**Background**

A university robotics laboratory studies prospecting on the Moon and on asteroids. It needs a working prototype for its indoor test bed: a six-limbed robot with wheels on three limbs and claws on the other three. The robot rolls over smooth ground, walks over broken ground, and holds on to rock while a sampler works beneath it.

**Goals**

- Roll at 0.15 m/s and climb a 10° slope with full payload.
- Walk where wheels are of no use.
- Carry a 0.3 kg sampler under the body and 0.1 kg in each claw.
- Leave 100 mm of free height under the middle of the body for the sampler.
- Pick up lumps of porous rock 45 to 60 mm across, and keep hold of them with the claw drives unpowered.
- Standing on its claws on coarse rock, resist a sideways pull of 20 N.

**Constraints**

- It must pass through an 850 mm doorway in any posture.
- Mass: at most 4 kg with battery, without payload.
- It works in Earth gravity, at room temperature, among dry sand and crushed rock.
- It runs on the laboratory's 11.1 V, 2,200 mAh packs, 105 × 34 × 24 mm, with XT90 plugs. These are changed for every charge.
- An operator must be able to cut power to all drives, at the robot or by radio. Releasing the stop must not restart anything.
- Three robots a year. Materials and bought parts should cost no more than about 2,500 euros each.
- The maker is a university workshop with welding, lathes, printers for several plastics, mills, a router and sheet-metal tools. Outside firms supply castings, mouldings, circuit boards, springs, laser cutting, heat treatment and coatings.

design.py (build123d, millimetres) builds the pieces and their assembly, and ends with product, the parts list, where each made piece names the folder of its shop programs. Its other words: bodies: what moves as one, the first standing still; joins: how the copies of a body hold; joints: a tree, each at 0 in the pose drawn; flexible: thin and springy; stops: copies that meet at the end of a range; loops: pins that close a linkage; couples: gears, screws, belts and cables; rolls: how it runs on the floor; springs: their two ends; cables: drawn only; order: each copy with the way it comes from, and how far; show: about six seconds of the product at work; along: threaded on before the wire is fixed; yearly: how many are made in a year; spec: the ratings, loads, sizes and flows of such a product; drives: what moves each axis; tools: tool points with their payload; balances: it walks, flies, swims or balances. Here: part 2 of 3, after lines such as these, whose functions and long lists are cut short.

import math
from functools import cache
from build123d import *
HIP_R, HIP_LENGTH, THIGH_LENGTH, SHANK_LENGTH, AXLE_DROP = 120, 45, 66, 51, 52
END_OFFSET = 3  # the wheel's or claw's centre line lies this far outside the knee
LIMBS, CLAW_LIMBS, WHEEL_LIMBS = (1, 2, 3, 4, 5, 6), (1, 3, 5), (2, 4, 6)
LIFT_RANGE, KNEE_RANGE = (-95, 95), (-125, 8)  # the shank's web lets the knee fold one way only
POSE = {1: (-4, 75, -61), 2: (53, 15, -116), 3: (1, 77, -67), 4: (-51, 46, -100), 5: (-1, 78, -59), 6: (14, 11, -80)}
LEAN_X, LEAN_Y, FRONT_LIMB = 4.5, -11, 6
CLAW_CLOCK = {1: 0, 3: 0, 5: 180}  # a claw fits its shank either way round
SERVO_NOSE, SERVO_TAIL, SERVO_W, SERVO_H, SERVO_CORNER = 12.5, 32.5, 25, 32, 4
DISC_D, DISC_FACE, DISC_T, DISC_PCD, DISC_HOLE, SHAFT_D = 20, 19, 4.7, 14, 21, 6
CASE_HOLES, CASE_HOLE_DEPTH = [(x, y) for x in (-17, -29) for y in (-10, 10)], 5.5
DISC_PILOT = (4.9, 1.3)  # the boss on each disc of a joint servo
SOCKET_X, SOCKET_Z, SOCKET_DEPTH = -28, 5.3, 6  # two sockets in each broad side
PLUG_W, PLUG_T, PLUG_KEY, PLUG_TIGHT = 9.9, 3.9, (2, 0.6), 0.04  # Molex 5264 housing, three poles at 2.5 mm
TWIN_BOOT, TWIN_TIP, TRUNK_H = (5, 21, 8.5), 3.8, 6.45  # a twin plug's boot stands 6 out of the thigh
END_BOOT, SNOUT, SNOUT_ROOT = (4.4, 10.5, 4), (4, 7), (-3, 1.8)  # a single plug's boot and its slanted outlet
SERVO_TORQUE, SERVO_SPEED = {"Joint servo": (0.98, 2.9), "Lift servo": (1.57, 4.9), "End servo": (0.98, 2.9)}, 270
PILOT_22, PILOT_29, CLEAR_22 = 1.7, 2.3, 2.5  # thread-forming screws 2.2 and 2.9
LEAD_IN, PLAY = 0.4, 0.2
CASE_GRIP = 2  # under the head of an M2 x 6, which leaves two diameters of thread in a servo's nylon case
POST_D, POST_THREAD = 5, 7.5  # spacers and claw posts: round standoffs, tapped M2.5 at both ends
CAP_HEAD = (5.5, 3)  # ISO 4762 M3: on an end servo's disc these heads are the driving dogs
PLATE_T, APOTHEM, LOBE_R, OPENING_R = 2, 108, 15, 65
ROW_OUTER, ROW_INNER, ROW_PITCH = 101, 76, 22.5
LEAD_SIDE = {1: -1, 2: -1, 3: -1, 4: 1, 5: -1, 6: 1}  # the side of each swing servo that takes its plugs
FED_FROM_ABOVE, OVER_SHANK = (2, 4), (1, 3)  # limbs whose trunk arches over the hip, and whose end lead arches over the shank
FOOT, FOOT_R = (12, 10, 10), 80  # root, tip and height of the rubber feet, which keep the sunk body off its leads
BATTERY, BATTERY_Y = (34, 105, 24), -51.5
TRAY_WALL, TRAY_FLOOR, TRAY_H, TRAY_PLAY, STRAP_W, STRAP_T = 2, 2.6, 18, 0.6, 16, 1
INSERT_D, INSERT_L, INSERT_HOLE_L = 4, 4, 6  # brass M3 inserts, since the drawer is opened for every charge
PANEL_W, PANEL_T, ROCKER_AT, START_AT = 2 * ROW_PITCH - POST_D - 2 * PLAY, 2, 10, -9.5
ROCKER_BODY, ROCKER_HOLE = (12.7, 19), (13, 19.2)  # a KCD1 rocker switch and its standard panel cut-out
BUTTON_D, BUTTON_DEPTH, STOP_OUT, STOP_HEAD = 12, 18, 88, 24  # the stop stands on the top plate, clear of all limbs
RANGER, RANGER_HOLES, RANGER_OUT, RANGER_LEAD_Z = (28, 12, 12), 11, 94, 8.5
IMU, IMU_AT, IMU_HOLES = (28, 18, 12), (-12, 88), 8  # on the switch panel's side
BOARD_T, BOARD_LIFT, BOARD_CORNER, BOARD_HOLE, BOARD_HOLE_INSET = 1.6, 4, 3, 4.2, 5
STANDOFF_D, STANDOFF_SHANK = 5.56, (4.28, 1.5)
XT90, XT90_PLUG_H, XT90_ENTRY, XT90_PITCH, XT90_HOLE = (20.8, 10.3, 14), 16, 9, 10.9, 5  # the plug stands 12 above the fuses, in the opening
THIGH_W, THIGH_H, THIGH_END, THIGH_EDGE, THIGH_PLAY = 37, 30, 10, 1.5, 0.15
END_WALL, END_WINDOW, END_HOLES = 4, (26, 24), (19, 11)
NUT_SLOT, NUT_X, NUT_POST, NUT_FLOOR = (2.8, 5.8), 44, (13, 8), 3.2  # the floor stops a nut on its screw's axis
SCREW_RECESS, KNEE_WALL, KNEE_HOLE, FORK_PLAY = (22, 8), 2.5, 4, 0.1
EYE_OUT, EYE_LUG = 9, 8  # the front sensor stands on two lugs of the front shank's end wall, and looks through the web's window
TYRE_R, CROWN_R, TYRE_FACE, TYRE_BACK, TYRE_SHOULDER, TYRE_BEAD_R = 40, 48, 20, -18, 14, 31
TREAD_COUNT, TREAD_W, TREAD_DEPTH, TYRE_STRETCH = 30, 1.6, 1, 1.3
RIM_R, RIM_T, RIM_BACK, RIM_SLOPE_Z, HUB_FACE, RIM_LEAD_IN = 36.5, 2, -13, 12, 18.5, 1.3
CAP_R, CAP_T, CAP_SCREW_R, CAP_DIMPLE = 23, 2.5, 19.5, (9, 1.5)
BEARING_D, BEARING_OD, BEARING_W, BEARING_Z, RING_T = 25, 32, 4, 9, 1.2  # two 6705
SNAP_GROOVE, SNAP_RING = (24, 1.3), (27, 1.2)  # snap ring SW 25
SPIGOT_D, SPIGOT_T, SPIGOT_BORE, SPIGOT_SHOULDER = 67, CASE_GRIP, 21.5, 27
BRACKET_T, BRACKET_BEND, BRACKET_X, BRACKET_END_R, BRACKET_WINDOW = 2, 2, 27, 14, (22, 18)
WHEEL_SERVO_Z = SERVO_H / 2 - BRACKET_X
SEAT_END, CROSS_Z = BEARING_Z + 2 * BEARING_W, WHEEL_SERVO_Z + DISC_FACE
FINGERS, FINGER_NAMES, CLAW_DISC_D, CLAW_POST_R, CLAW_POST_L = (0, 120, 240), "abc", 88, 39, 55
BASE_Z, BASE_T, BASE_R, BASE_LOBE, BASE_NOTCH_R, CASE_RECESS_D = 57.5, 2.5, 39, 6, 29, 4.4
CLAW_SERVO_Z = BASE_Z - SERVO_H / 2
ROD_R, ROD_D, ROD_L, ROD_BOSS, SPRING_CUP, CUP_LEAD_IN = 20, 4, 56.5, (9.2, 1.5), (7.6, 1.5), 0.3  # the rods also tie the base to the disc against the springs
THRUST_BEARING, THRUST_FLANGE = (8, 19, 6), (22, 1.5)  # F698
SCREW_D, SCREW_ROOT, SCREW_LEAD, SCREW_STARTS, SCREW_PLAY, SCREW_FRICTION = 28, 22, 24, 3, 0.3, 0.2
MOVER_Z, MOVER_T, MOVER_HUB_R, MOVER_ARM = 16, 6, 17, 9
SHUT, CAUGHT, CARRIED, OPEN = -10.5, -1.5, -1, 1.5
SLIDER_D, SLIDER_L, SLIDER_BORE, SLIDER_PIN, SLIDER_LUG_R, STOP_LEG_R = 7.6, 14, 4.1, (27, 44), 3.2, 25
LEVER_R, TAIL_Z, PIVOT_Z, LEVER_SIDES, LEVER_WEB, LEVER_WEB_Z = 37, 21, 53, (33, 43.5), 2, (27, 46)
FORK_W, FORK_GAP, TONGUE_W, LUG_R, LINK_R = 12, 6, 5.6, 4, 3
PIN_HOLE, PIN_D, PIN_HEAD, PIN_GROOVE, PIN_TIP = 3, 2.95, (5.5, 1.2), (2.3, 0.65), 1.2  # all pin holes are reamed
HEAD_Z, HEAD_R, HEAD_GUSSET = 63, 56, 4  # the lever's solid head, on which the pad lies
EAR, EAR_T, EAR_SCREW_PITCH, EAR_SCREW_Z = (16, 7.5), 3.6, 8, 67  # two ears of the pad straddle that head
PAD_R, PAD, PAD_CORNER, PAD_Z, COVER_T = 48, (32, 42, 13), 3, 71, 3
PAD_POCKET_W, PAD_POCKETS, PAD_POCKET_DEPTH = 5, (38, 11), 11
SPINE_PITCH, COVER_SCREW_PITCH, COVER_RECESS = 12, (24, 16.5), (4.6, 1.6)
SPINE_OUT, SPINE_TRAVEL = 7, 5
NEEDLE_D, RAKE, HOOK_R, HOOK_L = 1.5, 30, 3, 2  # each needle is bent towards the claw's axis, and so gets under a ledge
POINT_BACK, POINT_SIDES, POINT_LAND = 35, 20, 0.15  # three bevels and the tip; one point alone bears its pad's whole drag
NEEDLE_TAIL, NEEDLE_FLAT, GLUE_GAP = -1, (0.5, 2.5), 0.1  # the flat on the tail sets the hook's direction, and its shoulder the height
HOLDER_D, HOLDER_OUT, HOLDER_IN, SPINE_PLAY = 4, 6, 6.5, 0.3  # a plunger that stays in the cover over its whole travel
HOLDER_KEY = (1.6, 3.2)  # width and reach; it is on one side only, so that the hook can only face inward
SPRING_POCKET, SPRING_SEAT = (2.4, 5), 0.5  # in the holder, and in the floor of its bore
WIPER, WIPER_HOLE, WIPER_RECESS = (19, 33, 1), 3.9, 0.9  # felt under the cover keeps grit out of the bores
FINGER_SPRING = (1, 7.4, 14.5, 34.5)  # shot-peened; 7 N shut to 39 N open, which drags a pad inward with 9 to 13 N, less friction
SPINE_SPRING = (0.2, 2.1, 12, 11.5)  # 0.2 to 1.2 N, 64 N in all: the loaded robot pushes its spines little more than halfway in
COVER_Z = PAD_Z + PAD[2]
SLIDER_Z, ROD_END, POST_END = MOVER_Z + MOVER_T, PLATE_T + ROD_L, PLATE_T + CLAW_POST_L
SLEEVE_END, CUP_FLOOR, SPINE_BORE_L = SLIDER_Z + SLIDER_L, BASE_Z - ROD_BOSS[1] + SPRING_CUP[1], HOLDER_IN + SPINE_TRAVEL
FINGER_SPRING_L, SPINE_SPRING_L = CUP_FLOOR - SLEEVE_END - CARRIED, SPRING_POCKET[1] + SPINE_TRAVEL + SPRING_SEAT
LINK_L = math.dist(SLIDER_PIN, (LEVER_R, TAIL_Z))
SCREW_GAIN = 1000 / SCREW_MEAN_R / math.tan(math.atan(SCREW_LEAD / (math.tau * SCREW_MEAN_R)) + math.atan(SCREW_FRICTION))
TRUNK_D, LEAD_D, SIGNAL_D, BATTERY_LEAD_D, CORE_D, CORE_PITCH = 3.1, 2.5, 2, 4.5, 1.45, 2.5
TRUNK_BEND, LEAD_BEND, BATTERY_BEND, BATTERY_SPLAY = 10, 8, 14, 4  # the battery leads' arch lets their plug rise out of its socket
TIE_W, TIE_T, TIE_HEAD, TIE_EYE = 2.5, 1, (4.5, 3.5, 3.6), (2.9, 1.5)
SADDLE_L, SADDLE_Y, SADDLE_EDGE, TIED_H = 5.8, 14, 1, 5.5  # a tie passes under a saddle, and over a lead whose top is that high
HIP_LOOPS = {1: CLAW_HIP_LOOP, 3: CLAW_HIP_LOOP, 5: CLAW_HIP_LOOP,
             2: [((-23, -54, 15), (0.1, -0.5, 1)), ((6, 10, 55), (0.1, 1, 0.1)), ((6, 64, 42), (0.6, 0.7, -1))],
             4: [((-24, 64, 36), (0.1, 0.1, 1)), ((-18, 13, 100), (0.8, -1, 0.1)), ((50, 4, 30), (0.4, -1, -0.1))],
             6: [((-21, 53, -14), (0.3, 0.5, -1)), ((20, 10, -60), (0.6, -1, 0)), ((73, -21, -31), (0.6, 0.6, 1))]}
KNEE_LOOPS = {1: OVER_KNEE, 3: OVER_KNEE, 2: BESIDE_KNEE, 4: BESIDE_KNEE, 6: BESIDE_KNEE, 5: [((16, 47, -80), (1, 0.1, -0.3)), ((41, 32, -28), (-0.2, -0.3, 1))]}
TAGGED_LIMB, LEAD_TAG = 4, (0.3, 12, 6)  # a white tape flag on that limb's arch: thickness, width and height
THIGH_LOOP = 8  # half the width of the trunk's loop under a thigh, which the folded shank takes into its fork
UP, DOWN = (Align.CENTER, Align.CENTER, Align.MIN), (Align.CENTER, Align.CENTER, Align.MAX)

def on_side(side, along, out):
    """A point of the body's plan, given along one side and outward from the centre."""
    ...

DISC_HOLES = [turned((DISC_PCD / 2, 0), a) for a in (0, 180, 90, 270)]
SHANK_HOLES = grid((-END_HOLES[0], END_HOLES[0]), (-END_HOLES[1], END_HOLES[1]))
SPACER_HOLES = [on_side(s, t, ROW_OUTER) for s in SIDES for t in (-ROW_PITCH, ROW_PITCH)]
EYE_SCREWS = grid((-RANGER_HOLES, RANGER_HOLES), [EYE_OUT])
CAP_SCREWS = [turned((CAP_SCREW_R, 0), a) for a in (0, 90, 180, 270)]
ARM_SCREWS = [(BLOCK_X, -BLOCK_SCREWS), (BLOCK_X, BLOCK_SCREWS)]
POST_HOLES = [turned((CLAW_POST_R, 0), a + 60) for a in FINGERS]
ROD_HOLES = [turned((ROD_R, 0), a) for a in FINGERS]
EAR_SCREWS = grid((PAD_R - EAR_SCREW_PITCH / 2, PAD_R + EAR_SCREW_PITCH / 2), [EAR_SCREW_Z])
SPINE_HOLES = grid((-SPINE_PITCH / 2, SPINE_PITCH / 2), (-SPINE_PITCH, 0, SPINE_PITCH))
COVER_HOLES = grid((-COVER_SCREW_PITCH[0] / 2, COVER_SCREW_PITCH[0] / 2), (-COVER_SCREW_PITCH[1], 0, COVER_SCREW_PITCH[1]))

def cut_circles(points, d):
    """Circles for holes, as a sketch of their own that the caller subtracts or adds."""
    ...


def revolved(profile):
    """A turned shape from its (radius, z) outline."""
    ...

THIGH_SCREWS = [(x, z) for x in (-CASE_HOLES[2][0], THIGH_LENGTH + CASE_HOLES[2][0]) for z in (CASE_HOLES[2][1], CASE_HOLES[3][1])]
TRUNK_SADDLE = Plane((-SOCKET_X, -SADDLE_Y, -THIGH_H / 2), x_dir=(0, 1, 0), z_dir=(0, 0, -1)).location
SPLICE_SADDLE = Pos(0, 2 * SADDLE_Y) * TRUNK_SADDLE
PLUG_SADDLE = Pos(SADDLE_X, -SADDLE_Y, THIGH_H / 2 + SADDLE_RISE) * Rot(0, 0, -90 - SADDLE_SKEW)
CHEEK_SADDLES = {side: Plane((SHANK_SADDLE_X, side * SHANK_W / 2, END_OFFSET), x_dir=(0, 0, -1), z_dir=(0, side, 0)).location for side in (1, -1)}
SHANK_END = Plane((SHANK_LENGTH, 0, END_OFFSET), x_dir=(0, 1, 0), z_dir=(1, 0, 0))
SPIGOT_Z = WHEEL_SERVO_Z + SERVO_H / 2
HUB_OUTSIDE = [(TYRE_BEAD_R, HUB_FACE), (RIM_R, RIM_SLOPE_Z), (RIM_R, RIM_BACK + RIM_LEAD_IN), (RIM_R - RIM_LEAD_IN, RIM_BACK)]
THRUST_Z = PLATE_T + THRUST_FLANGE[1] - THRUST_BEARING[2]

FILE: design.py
@cache
def make_slider():
    """A sleeve on the guide rod, with a fork for the link that reaches forward beside the spring; drawn where it lies in the claw"""
    r, z = SLIDER_PIN
    inner, outer, root = r - SLIDER_LUG_R, r + SLIDER_LUG_R, SLEEVE_END - 9
    with BuildPart() as part:
        with BuildSketch(Plane.XZ):
            with Locations(SLIDER_PIN):
                Circle(SLIDER_LUG_R)
            Polygon((ROD_R, root), (inner, root), (outer, SLEEVE_END + 2), (outer, z), (inner, z), (inner, SLEEVE_END), (ROD_R, SLEEVE_END), align=None)
            add(cut_circles([SLIDER_PIN], PIN_HOLE), mode=Mode.SUBTRACT)
        extrude(amount=FORK_W / 2, both=True)
        with Locations((ROD_R + SLIDER_D / 2, 0, root)):
            Box(FORK_W, FORK_GAP, z, align=(Align.MIN, Align.CENTER, Align.MIN), mode=Mode.SUBTRACT)
        chamfer(part.edges().filter_by(Axis.Z).group_by(Axis.X)[0], 2)
        with Locations((ROD_R, 0, SLIDER_Z)):
            Cylinder(SLIDER_D / 2 - 0.1, SLIDER_L, align=UP)
            Hole(SLIDER_BORE / 2)
    return part.part


@cache
def make_link():
    with BuildPart() as part:
        with BuildSketch():
            with Locations((LINK_L / 2, 0)):
                SlotCenterToCenter(LINK_L, 2 * LINK_R)
            add(cut_circles([(0, 0), (LINK_L, 0)], PIN_HOLE), mode=Mode.SUBTRACT)
        extrude(amount=TONGUE_W / 2, both=True)
    return part.part


@cache
def make_lever():
    """A channel that pivots on the base's lug, with a solid head for the pad; drawn where it lies in the claw."""
    inner, outer = LEVER_SIDES
    tail = TAIL_Z - LUG_R
    with BuildPart() as part:
        with BuildSketch(Plane.XZ) as side:
            Polygon((inner, tail), (outer, tail), (outer, HEAD_Z), (HEAD_R, HEAD_Z), (HEAD_R, PAD_Z), (inner, PAD_Z), align=None)
            fillet(side.vertices().group_by(Axis.Y)[1], HEAD_GUSSET)
            fillet(side.vertices().group_by(Axis.Y)[0], LINK_R)
            add(cut_circles([(LEVER_R, TAIL_Z), (LEVER_R, PIVOT_Z)], PIN_HOLE), mode=Mode.SUBTRACT)
            add(cut_circles(EAR_SCREWS, PILOT_22), mode=Mode.SUBTRACT)
        extrude(amount=FORK_W / 2, both=True)
        chamfer(part.edges().filter_by(Axis.X).group_by(Axis.Z)[-1], LEAD_IN)
        with BuildSketch(Plane.XZ):
            with Locations((inner, 0)):
                Rectangle(HEAD_R - inner, HEAD_Z, align=(Align.MIN, Align.MIN))
            with Locations((outer, LEVER_WEB_Z[0])):
                Rectangle(LEVER_WEB, LEVER_WEB_Z[1] - LEVER_WEB_Z[0], align=(Align.MAX, Align.MIN), mode=Mode.SUBTRACT)
        extrude(amount=FORK_GAP / 2, both=True, mode=Mode.SUBTRACT)
    return part.part


def holder_outline(more=0.0):
    """A spine holder's section, with its key towards +y."""
    with BuildSketch() as outline:
        Circle((HOLDER_D + more) / 2)
        Rectangle(HOLDER_KEY[0] + more, HOLDER_KEY[1] + more, align=(Align.CENTER, Align.MIN))
    return outline.sketch


@cache
def make_pad():
    """A block with six blind spine bores, and two ears that are screwed to the lever's head; drawn where it lies in the claw."""
    face = Plane((PAD_R, 0, COVER_Z))
    with BuildPart() as part:
        with BuildSketch(face):
            RectangleRounded(PAD[0], PAD[1], PAD_CORNER)
        extrude(amount=-PAD[2])
        chamfer(part.edges().group_by(Axis.Z)[0], 1)
        for way in (1, -1):
            with BuildSketch(Plane.XZ.offset(way * (FORK_W / 2 + FORK_PLAY))) as ear:
                with Locations((PAD_R, PAD_Z)):
                    Rectangle(*EAR, align=(Align.CENTER, Align.MAX))
                fillet(ear.vertices().group_by(Axis.Y)[0], PAD_CORNER)
                add(cut_circles(EAR_SCREWS, CLEAR_22), mode=Mode.SUBTRACT)
            extrude(amount=way * EAR_T)
        with BuildSketch(face):  # each holder runs in a keyed bore, whose floor ends the stroke
            with Locations(*SPINE_HOLES):
                add(holder_outline(SPINE_PLAY))
        extrude(amount=-SPINE_BORE_L, mode=Mode.SUBTRACT)
        with BuildSketch(face):  # pockets that save weight
            RectangleRounded(PAD_POCKET_W, PAD_POCKETS[0], 1)
            with GridLocations(*COVER_SCREW_PITCH, 2, 2):
                RectangleRounded(PAD_POCKET_W, PAD_POCKETS[1], 1)
        extrude(amount=-PAD_POCKET_DEPTH, mode=Mode.SUBTRACT)
        with BuildSketch(face):  # the wiper's recess
            RectangleRounded(WIPER[0] + 2 * PLAY, WIPER[1] + 2 * PLAY, PAD_CORNER)
        extrude(amount=-WIPER_RECESS, mode=Mode.SUBTRACT)
        with Locations(face):
            with Locations(*SPINE_HOLES):
                Cylinder(SPRING_POCKET[0] / 2, SPINE_BORE_L + SPRING_SEAT, align=DOWN, mode=Mode.SUBTRACT)
            with Locations(*COVER_HOLES):
                Cylinder(PILOT_22 / 2, 6.5, align=DOWN, mode=Mode.SUBTRACT)
    return part.part


@cache
def make_pad_wiper():
    """Clamped between pad and cover, it wipes the holders and cushions their keys"""
    with BuildPart() as part:
        with BuildSketch():
            RectangleRounded(WIPER[0], WIPER[1], PAD_CORNER)
            add(cut_circles(SPINE_HOLES, WIPER_HOLE), mode=Mode.SUBTRACT)
        extrude(amount=WIPER[2])
    return part.part


@cache
def make_pad_cover():
    """Guides the spines' holders and keeps them in."""
    guide = (HOLDER_D + SPINE_PLAY) / 2
    with BuildPart() as part:
        with BuildSketch():
            RectangleRounded(PAD[0], PAD[1], PAD_CORNER)
        extrude(amount=COVER_T)
        chamfer(part.edges().group_by(Axis.Z)[-1], 0.6)
        with Locations(*[Plane((x, y, 0), z_dir=(0, 0, -1)) for x, y in SPINE_HOLES]):
            CounterSinkHole(guide, guide + LEAD_IN, counter_sink_angle=90)
        with Locations(*[(x, y, COVER_T) for x, y in COVER_HOLES]):
            CounterBoreHole(CLEAR_22 / 2, COVER_RECESS[0] / 2, COVER_RECESS[1])
    return part.part


HOOK_WAY, HOOK_BACK = (Vector(way).rotate(Axis.Y, -RAKE) for way in ((0, 0, 1), (1, 0, 0)))
HOOK_REACH = HOOK_BACK * (HOOK_R + POINT_LAND - NEEDLE_D / 2) + HOOK_WAY * HOOK_L - Vector(HOOK_R, 0, 0)
HOOK_Z = COVER_T + SPINE_OUT - HOOK_REACH.Z
SPINE_TIP = HOOK_REACH + Vector(0, 0, HOOK_Z)
FLAT_X, FLAT_END = NEEDLE_D / 2 - NEEDLE_FLAT[0], NEEDLE_TAIL + NEEDLE_FLAT[1]


@cache
def make_spine():
    """A hardened needle, hooked towards -x and ground to a point. The flat on its tail faces away from the hook; z = 0 is the cover's underside."""
    with BuildPart() as part:
        with BuildLine(Plane.XZ):
            tail = Line((0, NEEDLE_TAIL), (0, HOOK_Z))
            bend = JernArc(tail @ 1, tail % 1, HOOK_R, RAKE)
            PolarLine(bend @ 1, HOOK_L, 90 + RAKE)
        with BuildSketch(Plane.XY.offset(NEEDLE_TAIL)):
            Circle(NEEDLE_D / 2)
        sweep()
        with Locations((FLAT_X, 0, FLAT_END)):
            Box(NEEDLE_D, NEEDLE_D, NEEDLE_FLAT[1], align=(Align.MIN, Align.CENTER, Align.MAX), mode=Mode.SUBTRACT)
        for out, angle, land in ((HOOK_BACK, POINT_BACK, 0), (Vector(0, 1, 0), POINT_SIDES, POINT_LAND / 2), (Vector(0, -1, 0), POINT_SIDES, POINT_LAND / 2)):
            split(bisect_by=Plane(SPINE_TIP + out * land, z_dir=out + HOOK_WAY * math.tan(math.radians(angle))), keep=Keep.BOTTOM)
    return part.part


@cache
def make_spine_holder():
    """A keyed plunger, with the spring in its back. The needle is glued in a D-shaped hole, in which it goes home one way only."""
    hole = NEEDLE_D / 2 + GLUE_GAP
    with BuildPart() as part:
        with BuildSketch(Plane.XY.offset(-HOLDER_IN)):
            add(holder_outline())
        extrude(amount=HOLDER_IN - WIPER_RECESS)
        with Locations((0, 0, -HOLDER_IN)):
            Cylinder(HOLDER_D / 2, HOLDER_IN + HOLDER_OUT, align=UP)
            Cylinder(SPRING_POCKET[0] / 2, SPRING_POCKET[1], align=UP, mode=Mode.SUBTRACT)
        chamfer(part.edges().sort_by(Axis.Z)[-1], LEAD_IN)
        with Locations((0, 0, HOLDER_OUT)):
            CounterSinkHole(hole, hole + PLAY, depth=HOLDER_OUT - FLAT_END, counter_sink_angle=90)
        with BuildSketch(Plane.XY.offset(FLAT_END)):
            Circle(hole)
            with Locations((FLAT_X + GLUE_GAP, 0)):
                Rectangle(NEEDLE_D, 2 * NEEDLE_D, align=(Align.MIN, Align.CENTER), mode=Mode.SUBTRACT)
        extrude(amount=-HOLDER_IN, mode=Mode.SUBTRACT)
    return part.part


PIN_GRIP = FORK_W + 0.3  # the clip still goes in on a fork that is printed full
PIN_L = PIN_GRIP + PIN_GROOVE[1] + PIN_TIP


@cache
def make_pivot_pin():
    """Head under z = 0, groove for an E-clip DIN 6799 2.3 at the far side of a fork."""
    r, groove = PIN_D / 2, PIN_GROOVE[0] / 2
    return revolved([(0, -PIN_HEAD[1]), (PIN_HEAD[0] / 2, -PIN_HEAD[1]), (PIN_HEAD[0] / 2, 0), (r, 0), (r, PIN_GRIP), (groove, PIN_GRIP), (groove, PIN_GRIP + PIN_GROOVE[1]), (r, PIN_GRIP + PIN_GROOVE[1]), (r, PIN_L - 0.3), (r - 0.3, PIN_L), (0, PIN_L)])


def tube(outside, inside, length):
    with BuildPart() as part:
        Cylinder(outside / 2, length, align=UP)
        Hole(inside / 2)
    return part.part


@cache
def make_finger_spring():
    return tube(FINGER_SPRING[1], FINGER_SPRING[1] - 2 * FINGER_SPRING[0], FINGER_SPRING_L)


@cache
def make_spine_spring():
    return tube(SPINE_SPRING[1], SPINE_SPRING[1] - 2 * SPINE_SPRING[0], SPINE_SPRING_L)


# ================================================================ Bought parts
def plug_outline(more=0.0):
    with BuildSketch() as outline:
        Rectangle(PLUG_T + more, PLUG_W + more)
        with Locations((PLUG_T / 2, 0)):
            Rectangle(2 * PLUG_KEY[1], PLUG_KEY[0])
    return outline.sketch


def socket_mouth(side, row):
    """A servo's socket, z pointing out of it. side: +1 or -1 in y; row: +1 or -1 in z, or 0 for the middle of the two."""
    return Plane((SOCKET_X, side * SERVO_W / 2, row * SOCKET_Z), x_dir=(1, 0, 0), z_dir=(0, side, 0))


def servo_case(faces):
    with BuildPart() as part:
        with BuildSketch():
            with Locations((SERVO_NOSE, 0)):
                RectangleRounded(SERVO_NOSE + SERVO_TAIL, SERVO_W, SERVO_CORNER, align=(Align.MAX, Align.CENTER))
        extrude(amount=SERVO_H / 2, both=True)
        for way in (1, -1):
            with Locations(Plane((0, 0, way * SERVO_H / 2), x_dir=(1, 0, 0), z_dir=(0, 0, way))):
                with Locations(*CASE_HOLES):
                    Cylinder(1, CASE_HOLE_DEPTH, align=DOWN, mode=Mode.SUBTRACT)
                if way in faces:
                    Cylinder(DISC_D / 2 + 0.3, SERVO_H / 2 - DISC_FACE + DISC_T + 0.1, align=DOWN, mode=Mode.SUBTRACT)
                    Cylinder(SHAFT_D / 2 + 0.03, SERVO_H - 4, align=DOWN, mode=Mode.SUBTRACT)
        with BuildSketch(*[socket_mouth(side, row) for side in (1, -1) for row in (1, -1)]):
            add(plug_outline())
        extrude(amount=-SOCKET_DEPTH, mode=Mode.SUBTRACT)
    return part.part


def servo_output(faces):
    with BuildPart() as part:
        Cylinder(SHAFT_D / 2, 2 * DISC_FACE if len(faces) == 2 else SERVO_H - 8.2)
        for way in faces:
            with BuildSketch(Plane.XY.offset(way * DISC_FACE)):
                Circle(DISC_D / 2)
                add(cut_circles(DISC_HOLES, 3), mode=Mode.SUBTRACT)
            extrude(amount=-way * DISC_T)
            with Locations((0, 0, way * DISC_FACE / 2)):
                Cylinder(SHAFT_D / 2, DISC_FACE)
        if len(faces) == 2:
            Cylinder(DISC_PILOT[0] / 2, 2 * (DISC_FACE + DISC_PILOT[1]))
            chamfer([part.edges().sort_by(Axis.Z)[end] for end in (0, -1)], 0.3)
    return part.part


@cache
def make_joint_servo():
    return servo_case((1, -1))


@cache
def make_joint_servo_output():
    """The shaft with its driven and its idler disc."""
    return servo_output((1, -1))


@cache
def make_end_servo():
    """The same servo without the idler disc, for wheels and claws."""
    return servo_case((1,))


@cache
def make_end_servo_output():
    return servo_output((1,))


@cache
def make_servo_plug():
    """An end lead's plug, in a boot that leads off at 45 degrees."""
    with BuildPart() as part:
        Box(*END_BOOT, align=UP)
        fillet(part.edges().filter_by(Axis.Y).group_by(Axis.Z)[-1], 2)
        with Locations(SNOUT_AT):
            Cylinder(SNOUT[0] / 2, SNOUT[1], align=UP)
        extrude(plug_outline(PLUG_TIGHT), amount=-SOCKET_DEPTH)
    return part.part


SNOUT_AT = Pos(0, *SNOUT_ROOT) * Rot(45, 0, 0)


@cache
def make_twin_plug():
    """Two plugs in one boot, in which their short tails are spliced to the trunk: the limb's current passes by the servo, not through it."""
    thick, long, high = TWIN_BOOT
    with BuildPart() as part:
        with BuildSketch(Plane.XZ):
            Polygon((-thick / 2, 0), (thick / 2, 0), (TWIN_TIP / 2, high), (-TWIN_TIP / 2, high), align=None)
        extrude(amount=long / 2, both=True)
        fillet(part.edges().group_by(Axis.Z)[-1], 1)
        with BuildSketch():
            with GridLocations(0, 2 * SOCKET_Z, 1, 2):
                add(plug_outline(PLUG_TIGHT))
        extrude(amount=-SOCKET_DEPTH)
    return part.part


def standoff(length):
    with BuildPart() as part:
        Cylinder(POST_D / 2, length, align=UP)
        chamfer(part.edges().filter_by(GeomType.CIRCLE), 0.3)
        with Locations(Plane.XY.offset(length), Plane.YX):
            Hole(2.5 / 2, POST_THREAD)
    return part.part


@cache
def make_body_spacer():
    return standoff(SERVO_H)


@cache
def make_claw_post():
    return standoff(CLAW_POST_L)


TYRE_BORE = [(TYRE_BEAD_R, TYRE_FACE), HUB_OUTSIDE[0], (RIM_R - TYRE_STRETCH, RIM_SLOPE_Z), (RIM_R - TYRE_STRETCH, TYRE_BACK)]


def crown(z):
    return TYRE_R - CROWN_R + math.sqrt(CROWN_R**2 - z**2), z


@cache
def make_tyre():
    with BuildPart() as part:
        with BuildSketch(Plane.XZ):
            with BuildLine():
                tread = ThreePointArc(crown(TYRE_BACK), crown(0), crown(TYRE_SHOULDER))
                TangentArc(tread @ 1, (TYRE_BEAD_R + 2, TYRE_FACE), tangent=tread % 1)
                Polyline((TYRE_BEAD_R + 2, TYRE_FACE), *TYRE_BORE, crown(TYRE_BACK))
            make_face()
        revolve(axis=Axis.Z)
        with PolarLocations(TYRE_R, TREAD_COUNT, start_angle=180 / TREAD_COUNT):
            Box(2 * TREAD_DEPTH, TREAD_W, 2 * TYRE_FACE, mode=Mode.SUBTRACT)
    return part.part


@cache
def make_snap_ring():
    with BuildPart() as part:
        add(tube(SNAP_RING[0], SNAP_GROOVE[0], SNAP_RING[1]))
        Box(SNAP_RING[0], 2, 2 * SNAP_RING[1], align=(Align.MIN, Align.CENTER, Align.CENTER), mode=Mode.SUBTRACT)
    return part.part


@cache
def make_thrust_inner():
    bore, _, width = THRUST_BEARING
    return tube(bore + 3, bore, width)


@cache
def make_thrust_outer():
    """With the balls, seals and flange."""
    (bore, outside, width), (flange, thick) = THRUST_BEARING, THRUST_FLANGE
    inside = (bore + 3.1) / 2
    return revolved([(inside, 0), (outside / 2, 0), (outside / 2, width - thick), (flange / 2, width - thick), (flange / 2, width), (inside, width)])


@cache
def make_bearing_inner():
    return tube(BEARING_D + 2 * RING_T, BEARING_D, BEARING_W)


@cache
def make_bearing_outer():
    """With the balls and seals."""
    return tube(BEARING_OD, BEARING_D + 2 * RING_T + 0.1, BEARING_W)


@cache
def make_battery():
    with BuildPart() as part:
        Box(*BATTERY, align=UP)
        fillet(part.edges().filter_by(Axis.Y), 1)
    return part.part


@cache
def make_battery_strap():
    """About the battery's underside"""
    under = TRAY_FLOOR - STRAP_T - PLAY
    with BuildPart() as part:
        with BuildSketch(Plane.XZ):
            with Locations((0, (BATTERY[2] - under) / 2)):
                RectangleRounded(BATTERY[0] + 2 * STRAP_T, BATTERY[2] + under + 2 * STRAP_T, STRAP_T)
                Rectangle(BATTERY[0], BATTERY[2] + under, mode=Mode.SUBTRACT)
        extrude(amount=STRAP_W / 2, both=True)
    return part.part


@cache
def make_lead_tag():
    thick, wide, high = LEAD_TAG
    with BuildPart() as part:
        with BuildSketch():
            Circle(TRUNK_D / 2 + thick)
            Rectangle(high, 2 * thick, align=(Align.MIN, Align.CENTER))
            Circle(TRUNK_D / 2, mode=Mode.SUBTRACT)
        extrude(amount=wide / 2, both=True)
    return part.part


def tie_head():
    """It stands on z = 0 and reaches towards +y."""
    with BuildPart() as part:
        with BuildSketch():
            with Locations((0, TIE_HEAD[1] / 2)):
                Rectangle(*TIE_HEAD[:2])
                Rectangle(*TIE_EYE, mode=Mode.SUBTRACT)
        extrude(amount=TIE_HEAD[2])
    return part.part


@cache
def make_saddle_tie():
    """Drawn tight round a saddle and its lead, and cut off"""
    under = TIE_T + PLAY
    with BuildPart() as part:
        with BuildSketch(Plane.YZ):
            for more, mode in ((TIE_T, Mode.ADD), (0, Mode.SUBTRACT)):
                with BuildSketch(mode=mode) as loop:
                    with Locations((0, (under + TIED_H) / 2)):
                        Rectangle(TRUNK_D + 2 * more, TIED_H - under + 2 * more)
                    fillet(loop.vertices().group_by(Axis.Y)[-1], LEAD_D / 2 + more)
        extrude(amount=TIE_W / 2, both=True)
        fillet(part.edges().filter_by(Axis.X).group_by(Axis.Z)[0], TIE_T)
        with Locations((0, TRUNK_D / 2, PLAY)):
            add(tie_head())
    return part.part


@cache
def make_spacer_tie():
    """Drawn tight, aslant, round a spacer at the origin and the trunk that crosses it"""
    with BuildPart() as part:
        with BuildSketch():
            with Locations((TRUNK_D / 2, 0)):
                for more, mode in ((TIE_T, Mode.ADD), (0, Mode.SUBTRACT)):
                    RectangleRounded(POST_D + TRUNK_D + 2 * more, POST_D * math.sqrt(2) + TIE_W + 2 * more, POST_D / 2 + more, mode=mode)
        extrude(amount=TIE_W / 2, both=True)
        with Locations(Plane((-POST_D / 2, -TIE_HEAD[2] / 2, 0), x_dir=(0, 0, -1), z_dir=(0, 1, 0))):
            add(tie_head())
    return part.part


@cache
def make_foot():
    root, tip, high = FOOT
    return revolved([(0, 0), (0, -high), (tip / 2, -high), (root / 2, 0)])


def xt90_outline(less=0.0):
    with BuildSketch() as outline:
        Rectangle(XT90[0] - 2 * less, XT90[1] - 2 * less)
        chamfer(outline.vertices().group_by(Axis.X)[0], 2.5 - less / 2)
    return outline.sketch


@cache
def make_battery_socket():
    with BuildPart() as part:
        extrude(xt90_outline(), amount=XT90[2])
        with BuildSketch(Plane.XY.offset(XT90[2])):
            add(xt90_outline(1))
        extrude(amount=-XT90_ENTRY, mode=Mode.SUBTRACT)
        with GridLocations(XT90_PITCH, 0, 2, 1):
            Cylinder((XT90_HOLE - PLAY) / 2, BOARD_T + 1.4, align=DOWN)
    return part.part


@cache
def make_battery_plug():
    with BuildPart() as part:
        extrude(xt90_outline(), amount=XT90_PLUG_H)
        extrude(xt90_outline(1 - PLUG_TIGHT / 2), amount=-XT90_ENTRY)
    return part.part


@cache
def make_imu():
    with BuildPart() as part:
        Box(*IMU, align=UP)
        fillet(part.edges().filter_by(Axis.Z), 2)
        chamfer(part.edges().group_by(Axis.Z)[-1], 0.8)
        with Locations((-IMU_HOLES, 0), (IMU_HOLES, 0)):
            Cylinder(1, CASE_HOLE_DEPTH, align=UP, mode=Mode.SUBTRACT)
    return part.part


@cache
def make_range_sensor():
    """Looks along +y through two lenses"""
    with BuildPart() as part:
        Box(*RANGER, align=UP)
        fillet(part.edges().filter_by(Axis.Y).group_by(Axis.Z)[-1], 3)
        with Locations(*[Plane((x, RANGER[1] / 2, 7), z_dir=(0, 1, 0)) for x in (-5, 5)]):
            Cylinder(3.5, 1.5, align=DOWN, mode=Mode.SUBTRACT)
        with Locations((-RANGER_HOLES, 0), (RANGER_HOLES, 0)):
            Cylinder(1, CASE_HOLE_DEPTH, align=UP, mode=Mode.SUBTRACT)
    return part.part


@cache
def make_main_switch():
    """Snap-in rocker, its flange on z = 0"""
    with BuildPart() as part:
        Box(ROCKER_BODY[1], ROCKER_BODY[0], 11, align=DOWN)
        Box(7.8, 4.8, 17, align=DOWN)
        Box(21, 15, 2, align=UP)
        with BuildSketch(Plane.XZ):
            Polygon((-8.3, 2), (8.3, 2), (8.3, 5), (-8.3, 3), align=None)
        extrude(amount=5, both=True)
        with BuildSketch(Plane.XZ):  # catches
            x = ROCKER_BODY[1] / 2
            Polygon((-x - 0.5, -PANEL_T), (-x, -PANEL_T - 5), (x, -PANEL_T - 5), (x + 0.5, -PANEL_T), align=None)
        extrude(amount=2, both=True)
    return part.part


BUTTON_BODY = [(0, -BUTTON_DEPTH), (5, -BUTTON_DEPTH), (5, -10), (BUTTON_D / 2, -10), (BUTTON_D / 2, 0), (7.5, 0), (7.5, 2.5), (4, 2.5)]


@cache
def make_stop_button():
    """Latching mushroom, its collar on z = 0"""
    return revolved([*BUTTON_BODY, (4, 6), (STOP_HEAD / 2, 6), (STOP_HEAD / 2, 9), (STOP_HEAD / 3, 11.5), (0, 12)])


@cache
def make_start_button():
    """Its collar on z = 0"""
    return revolved([*BUTTON_BODY, (4, 4), (0, 4.5)])


def nut(d, across, high):
    with BuildPart() as part:
        with BuildSketch():
            RegularPolygon(across / 2, 6, major_radius=False)
            Circle(d / 2, mode=Mode.SUBTRACT)
        extrude(amount=high)
    return part.part


@cache
def make_board_standoff():
    """Its shoulder on z = 0 lies under the board"""
    shank_r, shank_l = STANDOFF_SHANK[0] / 2, STANDOFF_SHANK[1]
    return revolved([(1.5, -shank_l), (shank_r, -shank_l), (shank_r, 0), (STANDOFF_D / 2, 0), (STANDOFF_D / 2, BOARD_LIFT), (1.5, BOARD_LIFT)])


@cache
def make_drawer_insert():
    return revolved([(1.5, -INSERT_L), (INSERT_D / 2, -INSERT_L), (INSERT_D / 2, 0), (1.5, 0)])


@cache
def make_e_clip():
    with BuildPart() as part:
        with BuildSketch():
            Circle(3)
            Circle(PIN_GROOVE[0] / 2, mode=Mode.SUBTRACT)
            Polygon((0, -0.9), (3, -1.1), (3, 1.1), (0, 0.9), align=None, mode=Mode.SUBTRACT)
        extrude(amount=0.6)
    return part.part


def button_screw(d, length):
    head, high, key = {2.5: (4.7, 1.4, 1.5), 3: (5.7, 1.65, 2)}[d]
    with BuildPart() as part:
        with BuildSketch(Plane.XZ):
            with BuildLine():
                Polyline((0.2 * head, high), (0, high), (0, -length), (d / 2, -length), (d / 2, 0), (head / 2, 0), (head / 2, 0.15 * high))
                RadiusArc((head / 2, 0.15 * high), (0.2 * head, high), -0.55 * head)
            make_face()
        revolve(axis=Axis.Z)
        with BuildSketch(Plane.XY.offset(high)):
            RegularPolygon(key / 2 - 0.05, 6, major_radius=False)
        extrude(amount=-0.6 * high, mode=Mode.SUBTRACT)
    return part.part

def pan_screw(d, length, point=0.0):
    head, high = {2: (4, 1.6), 2.2: (4.2, 1.83), 2.9: (5.5, 2.41)}[d]
    tip = [(0.1 * d, -length), (d / 2, point - length)] if point else [(d / 2, -length)]
    with BuildPart() as part:
        add(revolved([(0, -length), *tip, (d / 2, 0), (head / 2, 0), (head / 2, 0.5 * high), (0.32 * head, high), (0, high)]))
        with BuildSketch(Plane.XY.offset(high)):
            Rectangle(0.5 * head, 0.12 * head)
            Rectangle(0.12 * head, 0.5 * head)
        extrude(amount=-0.55 * high, mode=Mode.SUBTRACT)
    return part.part


def cap_screw(length):
    with BuildPart() as part:
        Cylinder(CAP_HEAD[0] / 2, CAP_HEAD[1], align=UP)
        chamfer(part.edges().sort_by(Axis.Z)[-1], 0.3)
        Cylinder(1.5, length, align=DOWN)
        with BuildSketch(Plane.XY.offset(CAP_HEAD[1])):
            RegularPolygon(1.2, 6, major_radius=False)
        extrude(amount=-1.5, mode=Mode.SUBTRACT)
    return part.part


def countersunk_screw(length):
    with BuildPart() as part:
        add(revolved([(0, -length), (1, -length), (1, -1.24), (2.24, 0), (0, 0)]))
        with BuildSketch():
            RegularPolygon(0.65, 6, major_radius=False)
        extrude(amount=-0.8, mode=Mode.SUBTRACT)
    return part.part


# ================================================================ Pose
def limb_frames(body, k, swing, lift, knee):
    """Swing servo, hip, thigh and shank of limb k."""
    seat = body * Rot(0, 0, 60 * (k - 1)) * Pos(HIP_R, 0, 0)
    hip = seat * Rot(0, 0, swing)
    thigh = hip * Pos(HIP_LENGTH, 0, 0) * Rot(0, -lift, 0)
    return seat, hip, thigh, thigh * Pos(THIGH_LENGTH, 0, 0) * Rot(0, -knee, 0)


ACROSS = Plane.XZ.location  # z along a limb's lift, knee or wheel axis
AXLE = Pos(SHANK_LENGTH + AXLE_DROP, 0, END_OFFSET) * ACROSS


def point(frame, *p):
    return [round(v, 4) for v in (frame * Pos(*p)).position]


def way(frame, *d):
    return [round(v, 6) for v in ((frame * Pos(*d)).position - frame.position).normalized()]


def tread_height(body, k, *angles):
    """The lowest point of limb k's tyre."""
    axle = limb_frames(body, k, *angles)[3] * AXLE
    return axle.position.Z + (CROWN_R - TYRE_R) * math.sqrt(1 - way(axle, 0, 0, 1)[2] ** 2) - CROWN_R


def grounded(body, k, swing, lift, knee):
    """These angles, with the lift trimmed until limb k's tyre touches the floor."""
    for _ in range(6):
        here = tread_height(body, k, swing, lift, knee)
        lift -= here / (tread_height(body, k, swing, lift + 1, knee) - here)
    return swing, lift, knee


def standing():
    """The body's place and all joint angles, with three tyres on the floor."""
    lean = Rot(LEAN_X, LEAN_Y, 0)
    body = Pos(0, 0, -tread_height(lean, FRONT_LIMB, *POSE[FRONT_LIMB])) * lean
    return body, POSE | {k: grounded(body, k, *POSE[k]) for k in WHEEL_LIMBS}


BODY, ANGLES = standing()
FRAMES = {k: limb_frames(BODY, k, *ANGLES[k]) for k in LIMBS}
FLIP = Rot(180, 0, 0)

# ================================================================ Assembly: every copy with its body and its step
PLACES, BODIES = {}, {"body": []}
JOINS, JOINTS, DRIVES, STOPS, LOOPS, COUPLES, SPRINGS, TOOLS, CABLES, WHEELS = ([] for _ in range(10))


def copy_of(piece, body, place):
    PLACES.setdefault(piece, []).append(place)
    BODIES.setdefault(body, []).append(name := f"{piece}-{len(PLACES[piece])}")
    return name


def step(copies, frame=None, side=(0, 0, 1), travel=20):
    """Copies that come from that side of a frame; the first step of a group has none."""
    return {"put": list(copies), "from": way(frame, *side), "travel": travel} if frame is not None else {"put": list(copies)}


def fit(piece, body, frame, points=((0, 0),), travel=20):
    """Screws and other pieces that go in along their own axis, at points of a face."""
    return step([copy_of(piece, body, frame * Pos(*p)) for p in points], frame, travel=travel)


def group(name, steps, frame, side=(0, 0, 1), travel=40):
    return [{"group": name, "steps": steps}, step([f"@{name}"], frame, side, travel)]


def joint(name, kind, on, moves, frame, limits=None, **more):
    JOINTS.append({"name": name, "type": kind, "on": on, "moves": moves, "at": point(frame, 0, 0, 0), "axis": way(frame, 0, 0, 1), **({"range": [round(v, 2) for v in limits]} if limits else {}), **more})


def servo(kind, name, fixed, moving, case_body, output_body, limits=None, sense=None, through=None):
    """A servo between two bodies, with its joint and its drive. through: the slide that it drives by a lead screw."""
    parts = [copy_of(kind, case_body, fixed), copy_of(f"{kind} output", output_body, moving)]
    joint(name, "hinge", *(sense or (case_body, output_body)), fixed, limits)
    rated, stall = (round(torque * SCREW_GAIN) if through else torque for torque in SERVO_TORQUE[kind])
    speed = SERVO_SPEED * SCREW_LEAD / 360 if through else SERVO_SPEED
    DRIVES.append({"joint": through or name, "by": parts, "rated": rated, "peak": stall, "speed": speed, "brake": False})
    return parts


def plug(case, body, frame, side, row=0):
    """A twin plug in both sockets of a servo's side, or a single one in that row: its step, and the frame at which a single one's lead leaves."""
    mouth = frame * socket_mouth(side, row).location
    put = fit("Servo plug" if row else "Twin plug", body, mouth, travel=9.5)
    JOINS.append([put["put"][0], case, "press"])  # a friction lock that fingers undo
    return put, mouth * SNOUT_AT * Pos(0, 0, SNOUT[1])


def via(body, frame, p, d):
    return [body, point(frame, *p), way(frame, *d)]


def out_of(body, frame):
    return via(body, frame, (0, 0, 0), (0, 0, 1))


def into(body, frame):
    return via(body, frame, (0, 0, 0), (0, 0, -1))


def tied(host, body, place, lead):
    """A cable tie on one of the host's saddles: its step, and the point of the lead that it holds."""
    tie = copy_of("Saddle tie", body, place)
    JOINS.append([tie, host, "tie"])
    return {"put": [tie], "in_place": "tied"}, via(body, place, (0, 0, TIED_H - lead / 2), (1, 0, 0))


def bend(body, frame, radius, start, end):
    """Points of a lead that passes a frame's origin along x and bends towards y, between two angles."""
    return [via(body, frame * Pos(0, radius) * Rot(0, 0, angle), (0, -radius, 0), (1, 0, 0)) for angle in range(start, end + 1, 15)]


def cable(*through, d=TRUNK_D, finish="black rubber"):
    CABLES.append({"d": d, "finish": finish, "through": list(through)})


def lay_wheel(k):
    """Steps that build a wheel on shank k, and the end of its lead."""
    shank, wheel = f"shank {k}", f"wheel {k}"
    end, axle = FRAMES[k][3] * SHANK_END.location, FRAMES[k][3] * AXLE
    motor = axle * Pos(0, 0, WHEEL_SERVO_Z)
    parts = servo("End servo", wheel, motor, motor, shank, wheel)
    socket, lead_end = plug(parts[0], shank, motor, -1, -1)
    steps = [fit("Wheel bracket", shank, end), fit("Shank screw", shank, end * Pos(0, 0, BRACKET_T), SHANK_HOLES), step(parts, axle),
             fit("Case screw", shank, axle * Pos(0, 0, -BRACKET_X - BRACKET_T) * FLIP, CASE_HOLES), socket,
             spigot := fit("Wheel spigot", shank, axle), fit("Sunk screw", shank, axle * Pos(0, 0, SPIGOT_Z + SPIGOT_T), CASE_HOLES)]
    hub, tyre = copy_of("Hub", wheel, axle), copy_of("Tyre", wheel, axle)
    rings = [[copy_of("Bearing inner", shank, place), copy_of("Bearing outer", wheel, place)] for place in (axle * Pos(0, 0, BEARING_Z + i * BEARING_W) for i in (0, 1))]
    # The wheel stands on its bearings alone. The cross takes up what the spigot lies off the servo's axis, and floats along it.
    steps += [fit("Dog screw", wheel, axle * Pos(0, 0, CROSS_Z), DISC_HOLES[:2]),
              *group(wheel, [step([hub]), *[step(pair, axle) for pair in rings], step([tyre], axle, travel=45)], axle, travel=45),
              ring := fit("Snap ring", shank, axle * Pos(0, 0, SEAT_END)), fit("Drive spacer", wheel, axle * Pos(0, 0, CROSS_Z)),
              fit("Hub cap", wheel, axle), fit("Hub screw", wheel, axle * Pos(0, 0, HUB_FACE + CAP_T), CAP_SCREWS)]
    JOINS.extend([[tyre, hub, "press"], [ring["put"][0], spigot["put"][0], "snap"], *[[outer, hub, "press"] for _, outer in rings]])
    WHEELS.append([wheel, tyre])
    if k == FRONT_LIMB:  # the front sensor steers with this wheel, and its lead is spliced in the wheel's plug
        eye = end * Pos(0, EYE_OUT, -END_WALL) * Rot(0, 180, 0)
        steps = [step([copy_of("Front sensor", shank, eye)], end, (0, -1, 0), 35), fit("Sensor screw", shank, end, EYE_SCREWS), *steps]
        cable(via(shank, motor * socket_mouth(-1, -1).location, (-END_BOOT[0] / 2, -3.5, 1.5), (-1, 0, 0)), via(shank, end, (19, -13, 14), (-0.3, 0.3, -1)), via(shank, end, (12, -7, 5.5), (-1, 0.5, -0.8)),
              via(shank, end, (4, -6, -4), (-0.6, 0, -1)), via(shank, eye, (0, -RANGER[1] / 2, RANGER_LEAD_Z), (0, 1, 0)), d=SIGNAL_D)
    return steps, [via(shank, end, (34, -27, -8), (0.5, -1, 1)), via(shank, end, (35, -31, 18), (-0.6, 0.7, 1)), into(shank, lead_end)]


def lever_angle(travel):
    """Degrees that a lever turns its pad inward, and the link's turn, when the slider has moved that far."""
    r, z = SLIDER_PIN[0] - LEVER_R, SLIDER_PIN[1] + travel - PIVOT_Z
    reach, arm = math.hypot(r, z), PIVOT_Z - TAIL_Z
    turn = math.atan2(r, -z) + math.acos((arm**2 + reach**2 - LINK_L**2) / (2 * arm * reach))
    link = math.atan2(-arm * math.cos(turn) - z, arm * math.sin(turn) - r) - math.atan2(TAIL_Z - SLIDER_PIN[1], LEVER_R - SLIDER_PIN[0])
    return math.degrees(turn), math.degrees(link)


def pinned(body, frame):
    """A pivot pin through a fork, and its E-clip."""
    head, clip = frame * Pos(0, 0, -FORK_W / 2), frame * Pos(0, 0, PIN_GRIP - FORK_W / 2 + 0.025) * Rot(0, 0, 180)
    return [step([copy_of("Pivot pin", body, head)], frame, (0, 0, -1), 15), step([copy_of("E-clip", body, clip)], frame, (1, 0, 0), 6)]


def lay_pad(name, finger):
    """Steps that load a pad with its sprung spines and screw it to its lever."""
    lever, face, seat = f"lever {name}", finger * Pos(PAD_R, 0, COVER_Z), -SPINE_BORE_L - SPRING_SEAT
    pad = copy_of("Pad", lever, finger)
    springs = fit("Spine spring", lever, face * Pos(0, 0, seat), SPINE_HOLES)
    wiper, spines = fit("Pad wiper", lever, face * Pos(0, 0, -WIPER_RECESS)), []
    for n, (p, spring) in enumerate(zip(SPINE_HOLES, springs["put"]), 1):
        spine, at = f"spine {name}{n}", face * Pos(*p)
        needle, holder = copy_of("Spine", spine, at), copy_of("Spine holder", spine, at)
        spines += group(spine, [step([holder]), step([needle], face, travel=10)], face, travel=15)
        JOINS.append([needle, holder, "glue"])
        joint(spine, "slide", lever, spine, at, (-SPINE_TRAVEL, 0))
        STOPS.extend([{"joint": spine, "at": 0, "between": [holder, wiper["put"][0]]}, {"joint": spine, "at": -SPINE_TRAVEL, "between": [holder, pad]}])
        SPRINGS.append({"copy": spring, "from": [lever, point(at, 0, 0, seat)], "to": [spine, point(at, 0, 0, seat + SPINE_SPRING_L)]})
    ears = [finger * Pos(PAD_R, 0, 0) * Rot(0, 0, turn) * ACROSS * Pos(-PAD_R, 0, FORK_W / 2 + FORK_PLAY + EAR_T) for turn in (0, 180)]
    return [step([pad]), springs, *spines, wiper, fit("Pad cover", lever, face), fit("Cover screw", lever, face * Pos(0, 0, COVER_T - COVER_RECESS[1]), COVER_HOLES),
            step([copy_of("Lever", lever, finger)], finger, (0, 0, -1)), *[fit("Pad screw", lever, ear, EAR_SCREWS, 12) for ear in ears]]


def lay_finger(k, name, finger, mover):
    """Steps that put a slider, link and spring on a guide rod; steps that pin their lever and pad to the base; and the slider."""
    shank, slider, link, lever = f"shank {k}", f"slider {name}", f"link {name}", f"lever {name}"
    (turn, link_turn), *ends = (lever_angle(place) for place in (CARRIED, SHUT, OPEN))
    pivot, slid = finger * Pos(LEVER_R, 0, PIVOT_Z) * ACROSS, finger * Pos(0, 0, CARRIED)
    swung = pivot * Rot(0, 0, turn) * pivot.inverse() * finger
    nose, tail = slid * Pos(SLIDER_PIN[0], 0, SLIDER_PIN[1]) * ACROSS, swung * Pos(LEVER_R, 0, TAIL_Z) * ACROSS
    spring, sleeve = copy_of("Finger spring", shank, slid * Pos(ROD_R, 0, SLEEVE_END)), copy_of("Slider", slider, slid)
    bar = copy_of("Link", link, nose * Rot(0, 0, link_turn + math.degrees(math.atan2(TAIL_Z - SLIDER_PIN[1], LEVER_R - SLIDER_PIN[0]))))
    # The slider runs on its guide rod. Its travel is counted from the moving plate, which leaves it behind once its pad has caught
    joint(slider, "slide", f"plate {k}", slider, slid * Pos(ROD_R, 0, SLIDER_Z), (0, OPEN - SHUT), after={f"claw {k}": SHUT - CARRIED})
    joint(link, "hinge", slider, link, nose, (ends[1][1] - link_turn - 0.1, ends[0][1] - link_turn + 0.1))
    joint(lever, "hinge", shank, lever, pivot, (ends[1][0] - turn - 0.1, ends[0][0] - turn + 0.1))
    LOOPS.append({"between": [link, lever], "at": point(tail, 0, 0, 0), "axis": way(tail, 0, 0, 1)})
    STOPS.append({"joint": slider, "at": 0, "between": [sleeve, mover]})
    SPRINGS.append({"copy": spring, "from": [shank, point(finger, ROD_R, 0, CUP_FLOOR)], "to": [slider, point(slid, ROD_R, 0, SLEEVE_END)]})
    return ([*group(slider, [step([sleeve]), step([bar], finger, (1, 0, 0), 12), *pinned(slider, nose)], finger, travel=45), step([spring], finger, travel=30)],
            [*group(lever, lay_pad(name, swung), finger, (1, 0, 0), 25), *pinned(lever, pivot), *pinned(lever, tail)], sleeve)


def sliders_home(k):
    """While no pad has caught, the springs keep all sliders of a claw on its moving plate."""
    return {f"slider {k}{letter}": 0 for letter in FINGER_NAMES}


def lay_claw(k):
    """Steps that build a claw on shank k, and the end of its lead."""
    shank, screw, plate = f"shank {k}", f"screw {k}", f"plate {k}"
    claw = FRAMES[k][3] * SHANK_END.location * Rot(0, 0, CLAW_CLOCK[k])
    motor, back, front = claw * Pos(0, 0, CLAW_SERVO_Z) * FLIP, claw * FLIP, claw * Pos(0, 0, BASE_Z + BASE_T)
    disc, base = copy_of("Claw disc", shank, claw), copy_of("Claw base", shank, claw)
    rings = [copy_of("Thrust bearing outer", shank, claw * Pos(0, 0, THRUST_Z)), copy_of("Thrust bearing inner", screw, claw * Pos(0, 0, THRUST_Z))]
    parts = servo("End servo", screw, motor, motor, shank, screw, through=f"claw {k}")
    socket, lead_end = plug(parts[0], shank, motor, 1, 1)
    lead_screw, mover = copy_of("Lead screw", screw, claw), copy_of("Moving plate", plate, nut_at := claw * Pos(0, 0, MOVER_Z + CARRIED))
    # The servo turns the screw and the plate follows; the axis is counted at the plate
    joint(f"claw {k}", "slide", shank, plate, nut_at, (SHUT - CARRIED, OPEN - CARRIED), after=sliders_home(k))
    COUPLES.append({"follows": screw, "drive": f"claw {k}", "ratio": 360 / SCREW_LEAD, "starts": SCREW_STARTS, "between": [lead_screw, mover]})
    JOINS.append([rings[0], disc, "glue"])
    TOOLS.append({"on": base, "at": point(claw, 0, 0, COVER_Z + COVER_T), "payload_kg": 0.1})
    sliders, levers, sleeves = zip(*[lay_finger(k, f"{k}{letter}", claw * Rot(0, 0, angle), mover) for letter, angle in zip(FINGER_NAMES, FINGERS)])
    STOPS.extend([{"joint": f"claw {k}", "at": SHUT - CARRIED, "between": [mover, lead_screw]}, {"joint": f"claw {k}", "at": OPEN - CARRIED, "between": [sleeves[0], base]}])
    cage = [step([disc]), step(rings, claw), fit("Guide rod", shank, claw * Pos(0, 0, PLATE_T), ROD_HOLES), fit("Sunk screw", shank, back, ROD_HOLES),
            fit("Claw post", shank, claw * Pos(0, 0, PLATE_T), POST_HOLES), fit("Post screw", shank, back, POST_HOLES)]
    drive = [step([lead_screw]), step([mover], claw, travel=14) | {"lead": SCREW_LEAD, "at": point(claw, 0, 0, 0)}]
    # The head goes on with the claw shut: the plate on its rods then lies on the screw's collar, and so holds the screw with its pockets under the dogs.
    # The posts enter their sockets first, then the springs their cups; the post screws draw the head the last 2.5 mm onto the rods, against 20 N.
    head = [step([base]), step(parts, back), fit("Case screw", shank, claw * Pos(0, 0, BASE_Z + CASE_GRIP), CASE_HOLES), socket, fit("Dog screw", screw, motor * Pos(0, 0, DISC_FACE), DISC_HOLES)]
    steps = [*group(f"cage {k}", cage, claw), fit("Shank screw", shank, claw * Pos(0, 0, PLATE_T), SHANK_HOLES), *group(screw, drive, claw, travel=65), *sum(sliders, []),
             *group(f"head {k}", head, claw), fit("Post screw", shank, front, POST_HOLES), fit("Rod screw", shank, front, ROD_HOLES), *sum(levers, [])]
    return steps, [via(shank, claw, (-39, -27, -3), (-0.1, -0.5, 1)), via(shank, claw, (-32, -28, 18), (0.5, 0.5, 1)), into(shank, lead_end)]


def lay_leads(k, box, fork, outlet, lead_end):
    """Limb k's trunk from the swing servo to the lift servo and on to the knee servo, and the lead to its wheel or claw; gives the steps that tie them down."""
    seat, _, thigh_at, shank_at = FRAMES[k]
    thigh, shank, side = f"thigh {k}", f"shank {k}", LEAD_SIDE[k]
    lift_x, knee_x, trunk, tip = -SOCKET_X, THIGH_LENGTH + SOCKET_X, SERVO_W / 2 + TRUNK_H, SERVO_W / 2 + TWIN_BOOT[2]
    box_at = thigh_at * FLIP if k in FED_FROM_ABOVE else thigh_at
    on_box = lambda p, d: via(thigh, box_at, p, d)
    # The trunk leaves the body by the open side, midway between the plates, round the outside of the nearest spacer.
    facing = (60 * (k - 1) + side * 30) % 360
    spacer = on_side(facing, side * ROW_PITCH, ROW_OUTER)
    post = BODY * Pos(*spacer) * Rot(0, 0, facing)
    tie = copy_of("Spacer tie", "body", post * Rot(45, 0, 0))
    JOINS.append([tie, f"Body spacer-{SPACER_HOLES.index(spacer) + 1}", "tie"])
    ties, (at_lift, at_knee, at_cheek) = zip(tied(box, thigh, box_at * TRUNK_SADDLE, TRUNK_D), tied(box, thigh, box_at * (PLUG_SADDLE if outlet else SPLICE_SADDLE), LEAD_D),
                                             tied(fork, shank, shank_at * CHEEK_SADDLES[-1 if k in OVER_SHANK else 1] * Rot(0, 0, CLAW_CLOCK.get(k, 0)), LEAD_D))
    cable(*bend("body", post * Plane(((POST_D + TRUNK_D) / 2, 0, 0), x_dir=(0, side, 0), z_dir=(0, 0, side)).location, TRUNK_BEND, -120, 0),
          *[via(body, seat, *p) for body, p in zip(("body", f"hip {k}", thigh), HIP_LOOPS[k])], at_lift, on_box((lift_x, -TWIN_BOOT[1] / 2, -trunk), (0, 1, 0)))
    if k in FED_FROM_ABOVE:
        cable(on_box((lift_x + TWIN_TIP / 2, 0, -trunk), (1, 0, 0)), on_box((knee_x - TWIN_TIP / 2, 0, -trunk), (1, 0, 0)))
    else:
        chord = Vector(knee_x - lift_x, -2 * THIGH_LOOP, 0)
        cable(*bend(thigh, box_at * Plane((lift_x, THIGH_LOOP, -tip), x_dir=(0, 0, -1), z_dir=(chord.Y, -chord.X, 0)).location, chord.length / 2, 0, 180))
    if outlet:
        out = outlet.z_axis.direction
        start = bend(thigh, Plane(outlet.position, x_dir=out, z_dir=out.cross(Vector(at_knee[2]))).location, LEAD_BEND, 0, 60)
    else:
        start = [on_box((lift_x, TWIN_BOOT[1] / 2, LEAD_D / 2 - TIED_H - THIGH_H / 2), (0, 1, 0))]
    turn = bend(thigh, box_at * PLUG_SADDLE * Pos(TIE_W / 2, 0, TIED_H - LEAD_D / 2) * Rot(20, 0, 0), LEAD_BEND, 0, 135) if k in OVER_SHANK else []
    cable(*start, at_knee, *turn, *[via(body, shank_at, *p) for body, p in zip((thigh, shank), KNEE_LOOPS[k])], at_cheek, *lead_end, d=LEAD_D)
    return [{"put": [tie], "in_place": "tied"}, *ties]


def lay_limb(k):
    """Steps that build limb k aside and put it on its swing servo. Each plate goes on along its axis, over a disc's boss and the block's peg."""
    _, hip_at, thigh_at, shank_at = FRAMES[k]
    hip, thigh, shank = f"hip {k}", f"thigh {k}", f"shank {k}"
    _, lift, knee = ANGLES[k]
    lift_axis, knee_axis = hip_at * Pos(HIP_LENGTH, 0, 0) * ACROSS, shank_at * ACROSS
    arm = lambda face: [fit("Hip arm", hip, face * Pos(0, 0, DISC_FACE), travel=5), fit("Block screw", hip, face * Pos(0, 0, DISC_FACE + PLATE_T), ARM_SCREWS, 12)]
    cheek = lambda face: [fit("Hip cheek", hip, face * Pos(0, 0, DISC_FACE)), fit("Block screw", hip, face * Pos(-HIP_LENGTH, 0, DISC_FACE + PLATE_T), ARM_SCREWS)]
    steps = [step([copy_of("Hip block", hip, hip_at)]), *arm(hip_at), *cheek(lift_axis * FLIP)]
    # Thigh
    lift_case, knee_case = thigh_at * ACROSS * Rot(0, 0, 180), thigh_at * Pos(THIGH_LENGTH, 0, 0) * ACROSS
    lifter = servo("Lift servo", f"lift {k}", lift_case, lift_axis, thigh, hip, [a - lift for a in LIFT_RANGE], (hip, thigh))
    bender = servo("Joint servo", f"knee {k}", knee_case, knee_axis, thigh, shank, [a - knee for a in KNEE_RANGE])
    twins = 1 if k in FED_FROM_ABOVE else -1
    box = copy_of("Thigh", thigh, thigh_at * FLIP if k in FED_FROM_ABOVE else thigh_at)
    plugs, outlet = [plug(lifter[0], thigh, lift_case, -twins)[0], plug(bender[0], thigh, knee_case, twins)[0]], None
    if k in FED_FROM_ABOVE + OVER_SHANK:  # the other limbs' end leads are spliced in the lift servo's twin plug
        put, outlet = plug(bender[0], thigh, knee_case, -twins, twins)
        plugs.append(put)
    steps += group(thigh, [step([box]), step(lifter, thigh_at, (-1, 0, 0), 50), step(bender, thigh_at, (1, 0, 0), 50),
                           *[fit("Sunk screw", thigh, face * Pos(0, 0, SERVO_H / 2 + CASE_GRIP), THIGH_SCREWS) for face in (thigh_at * ACROSS, thigh_at * ACROSS * FLIP)], *plugs], lift_axis)
    steps += [*cheek(lift_axis), *[fit("Disc screw", hip, face * Pos(0, 0, DISC_FACE + PLATE_T), DISC_HOLES[:2]) for face in (lift_axis, lift_axis * FLIP)]]
    # Shank with its wheel or claw
    end = shank_at * SHANK_END.location
    fork = [step([cheeks := copy_of("Shank", shank, shank_at)])]
    for side in (1, -1):
        fork.append(step([copy_of("Shank nut", shank, end * Pos(side * END_HOLES[0], y, NUT_X - SHANK_LENGTH) * FLIP) for y in (-END_HOLES[1], END_HOLES[1])], end, (side, 0, 0), 10))
    more, lead_end = lay_claw(k) if k in CLAW_LIMBS else lay_wheel(k)
    steps += group(shank, fork + more, shank_at, travel=60)
    steps += [fit("Knee screw", shank, face * Pos(0, 0, DISC_FACE + KNEE_WALL), DISC_HOLES[:2]) for face in (knee_axis, knee_axis * FLIP)]
    disc_screws = lambda face: fit("Disc screw", hip, face * Pos(0, 0, DISC_FACE + PLATE_T), DISC_HOLES, 10)
    return [*group(f"limb {k}", steps, hip_at, travel=45), disc_screws(hip_at), *arm(hip_at * FLIP), disc_screws(hip_at * FLIP), *lay_leads(k, box, cheeks, outlet, lead_end)]
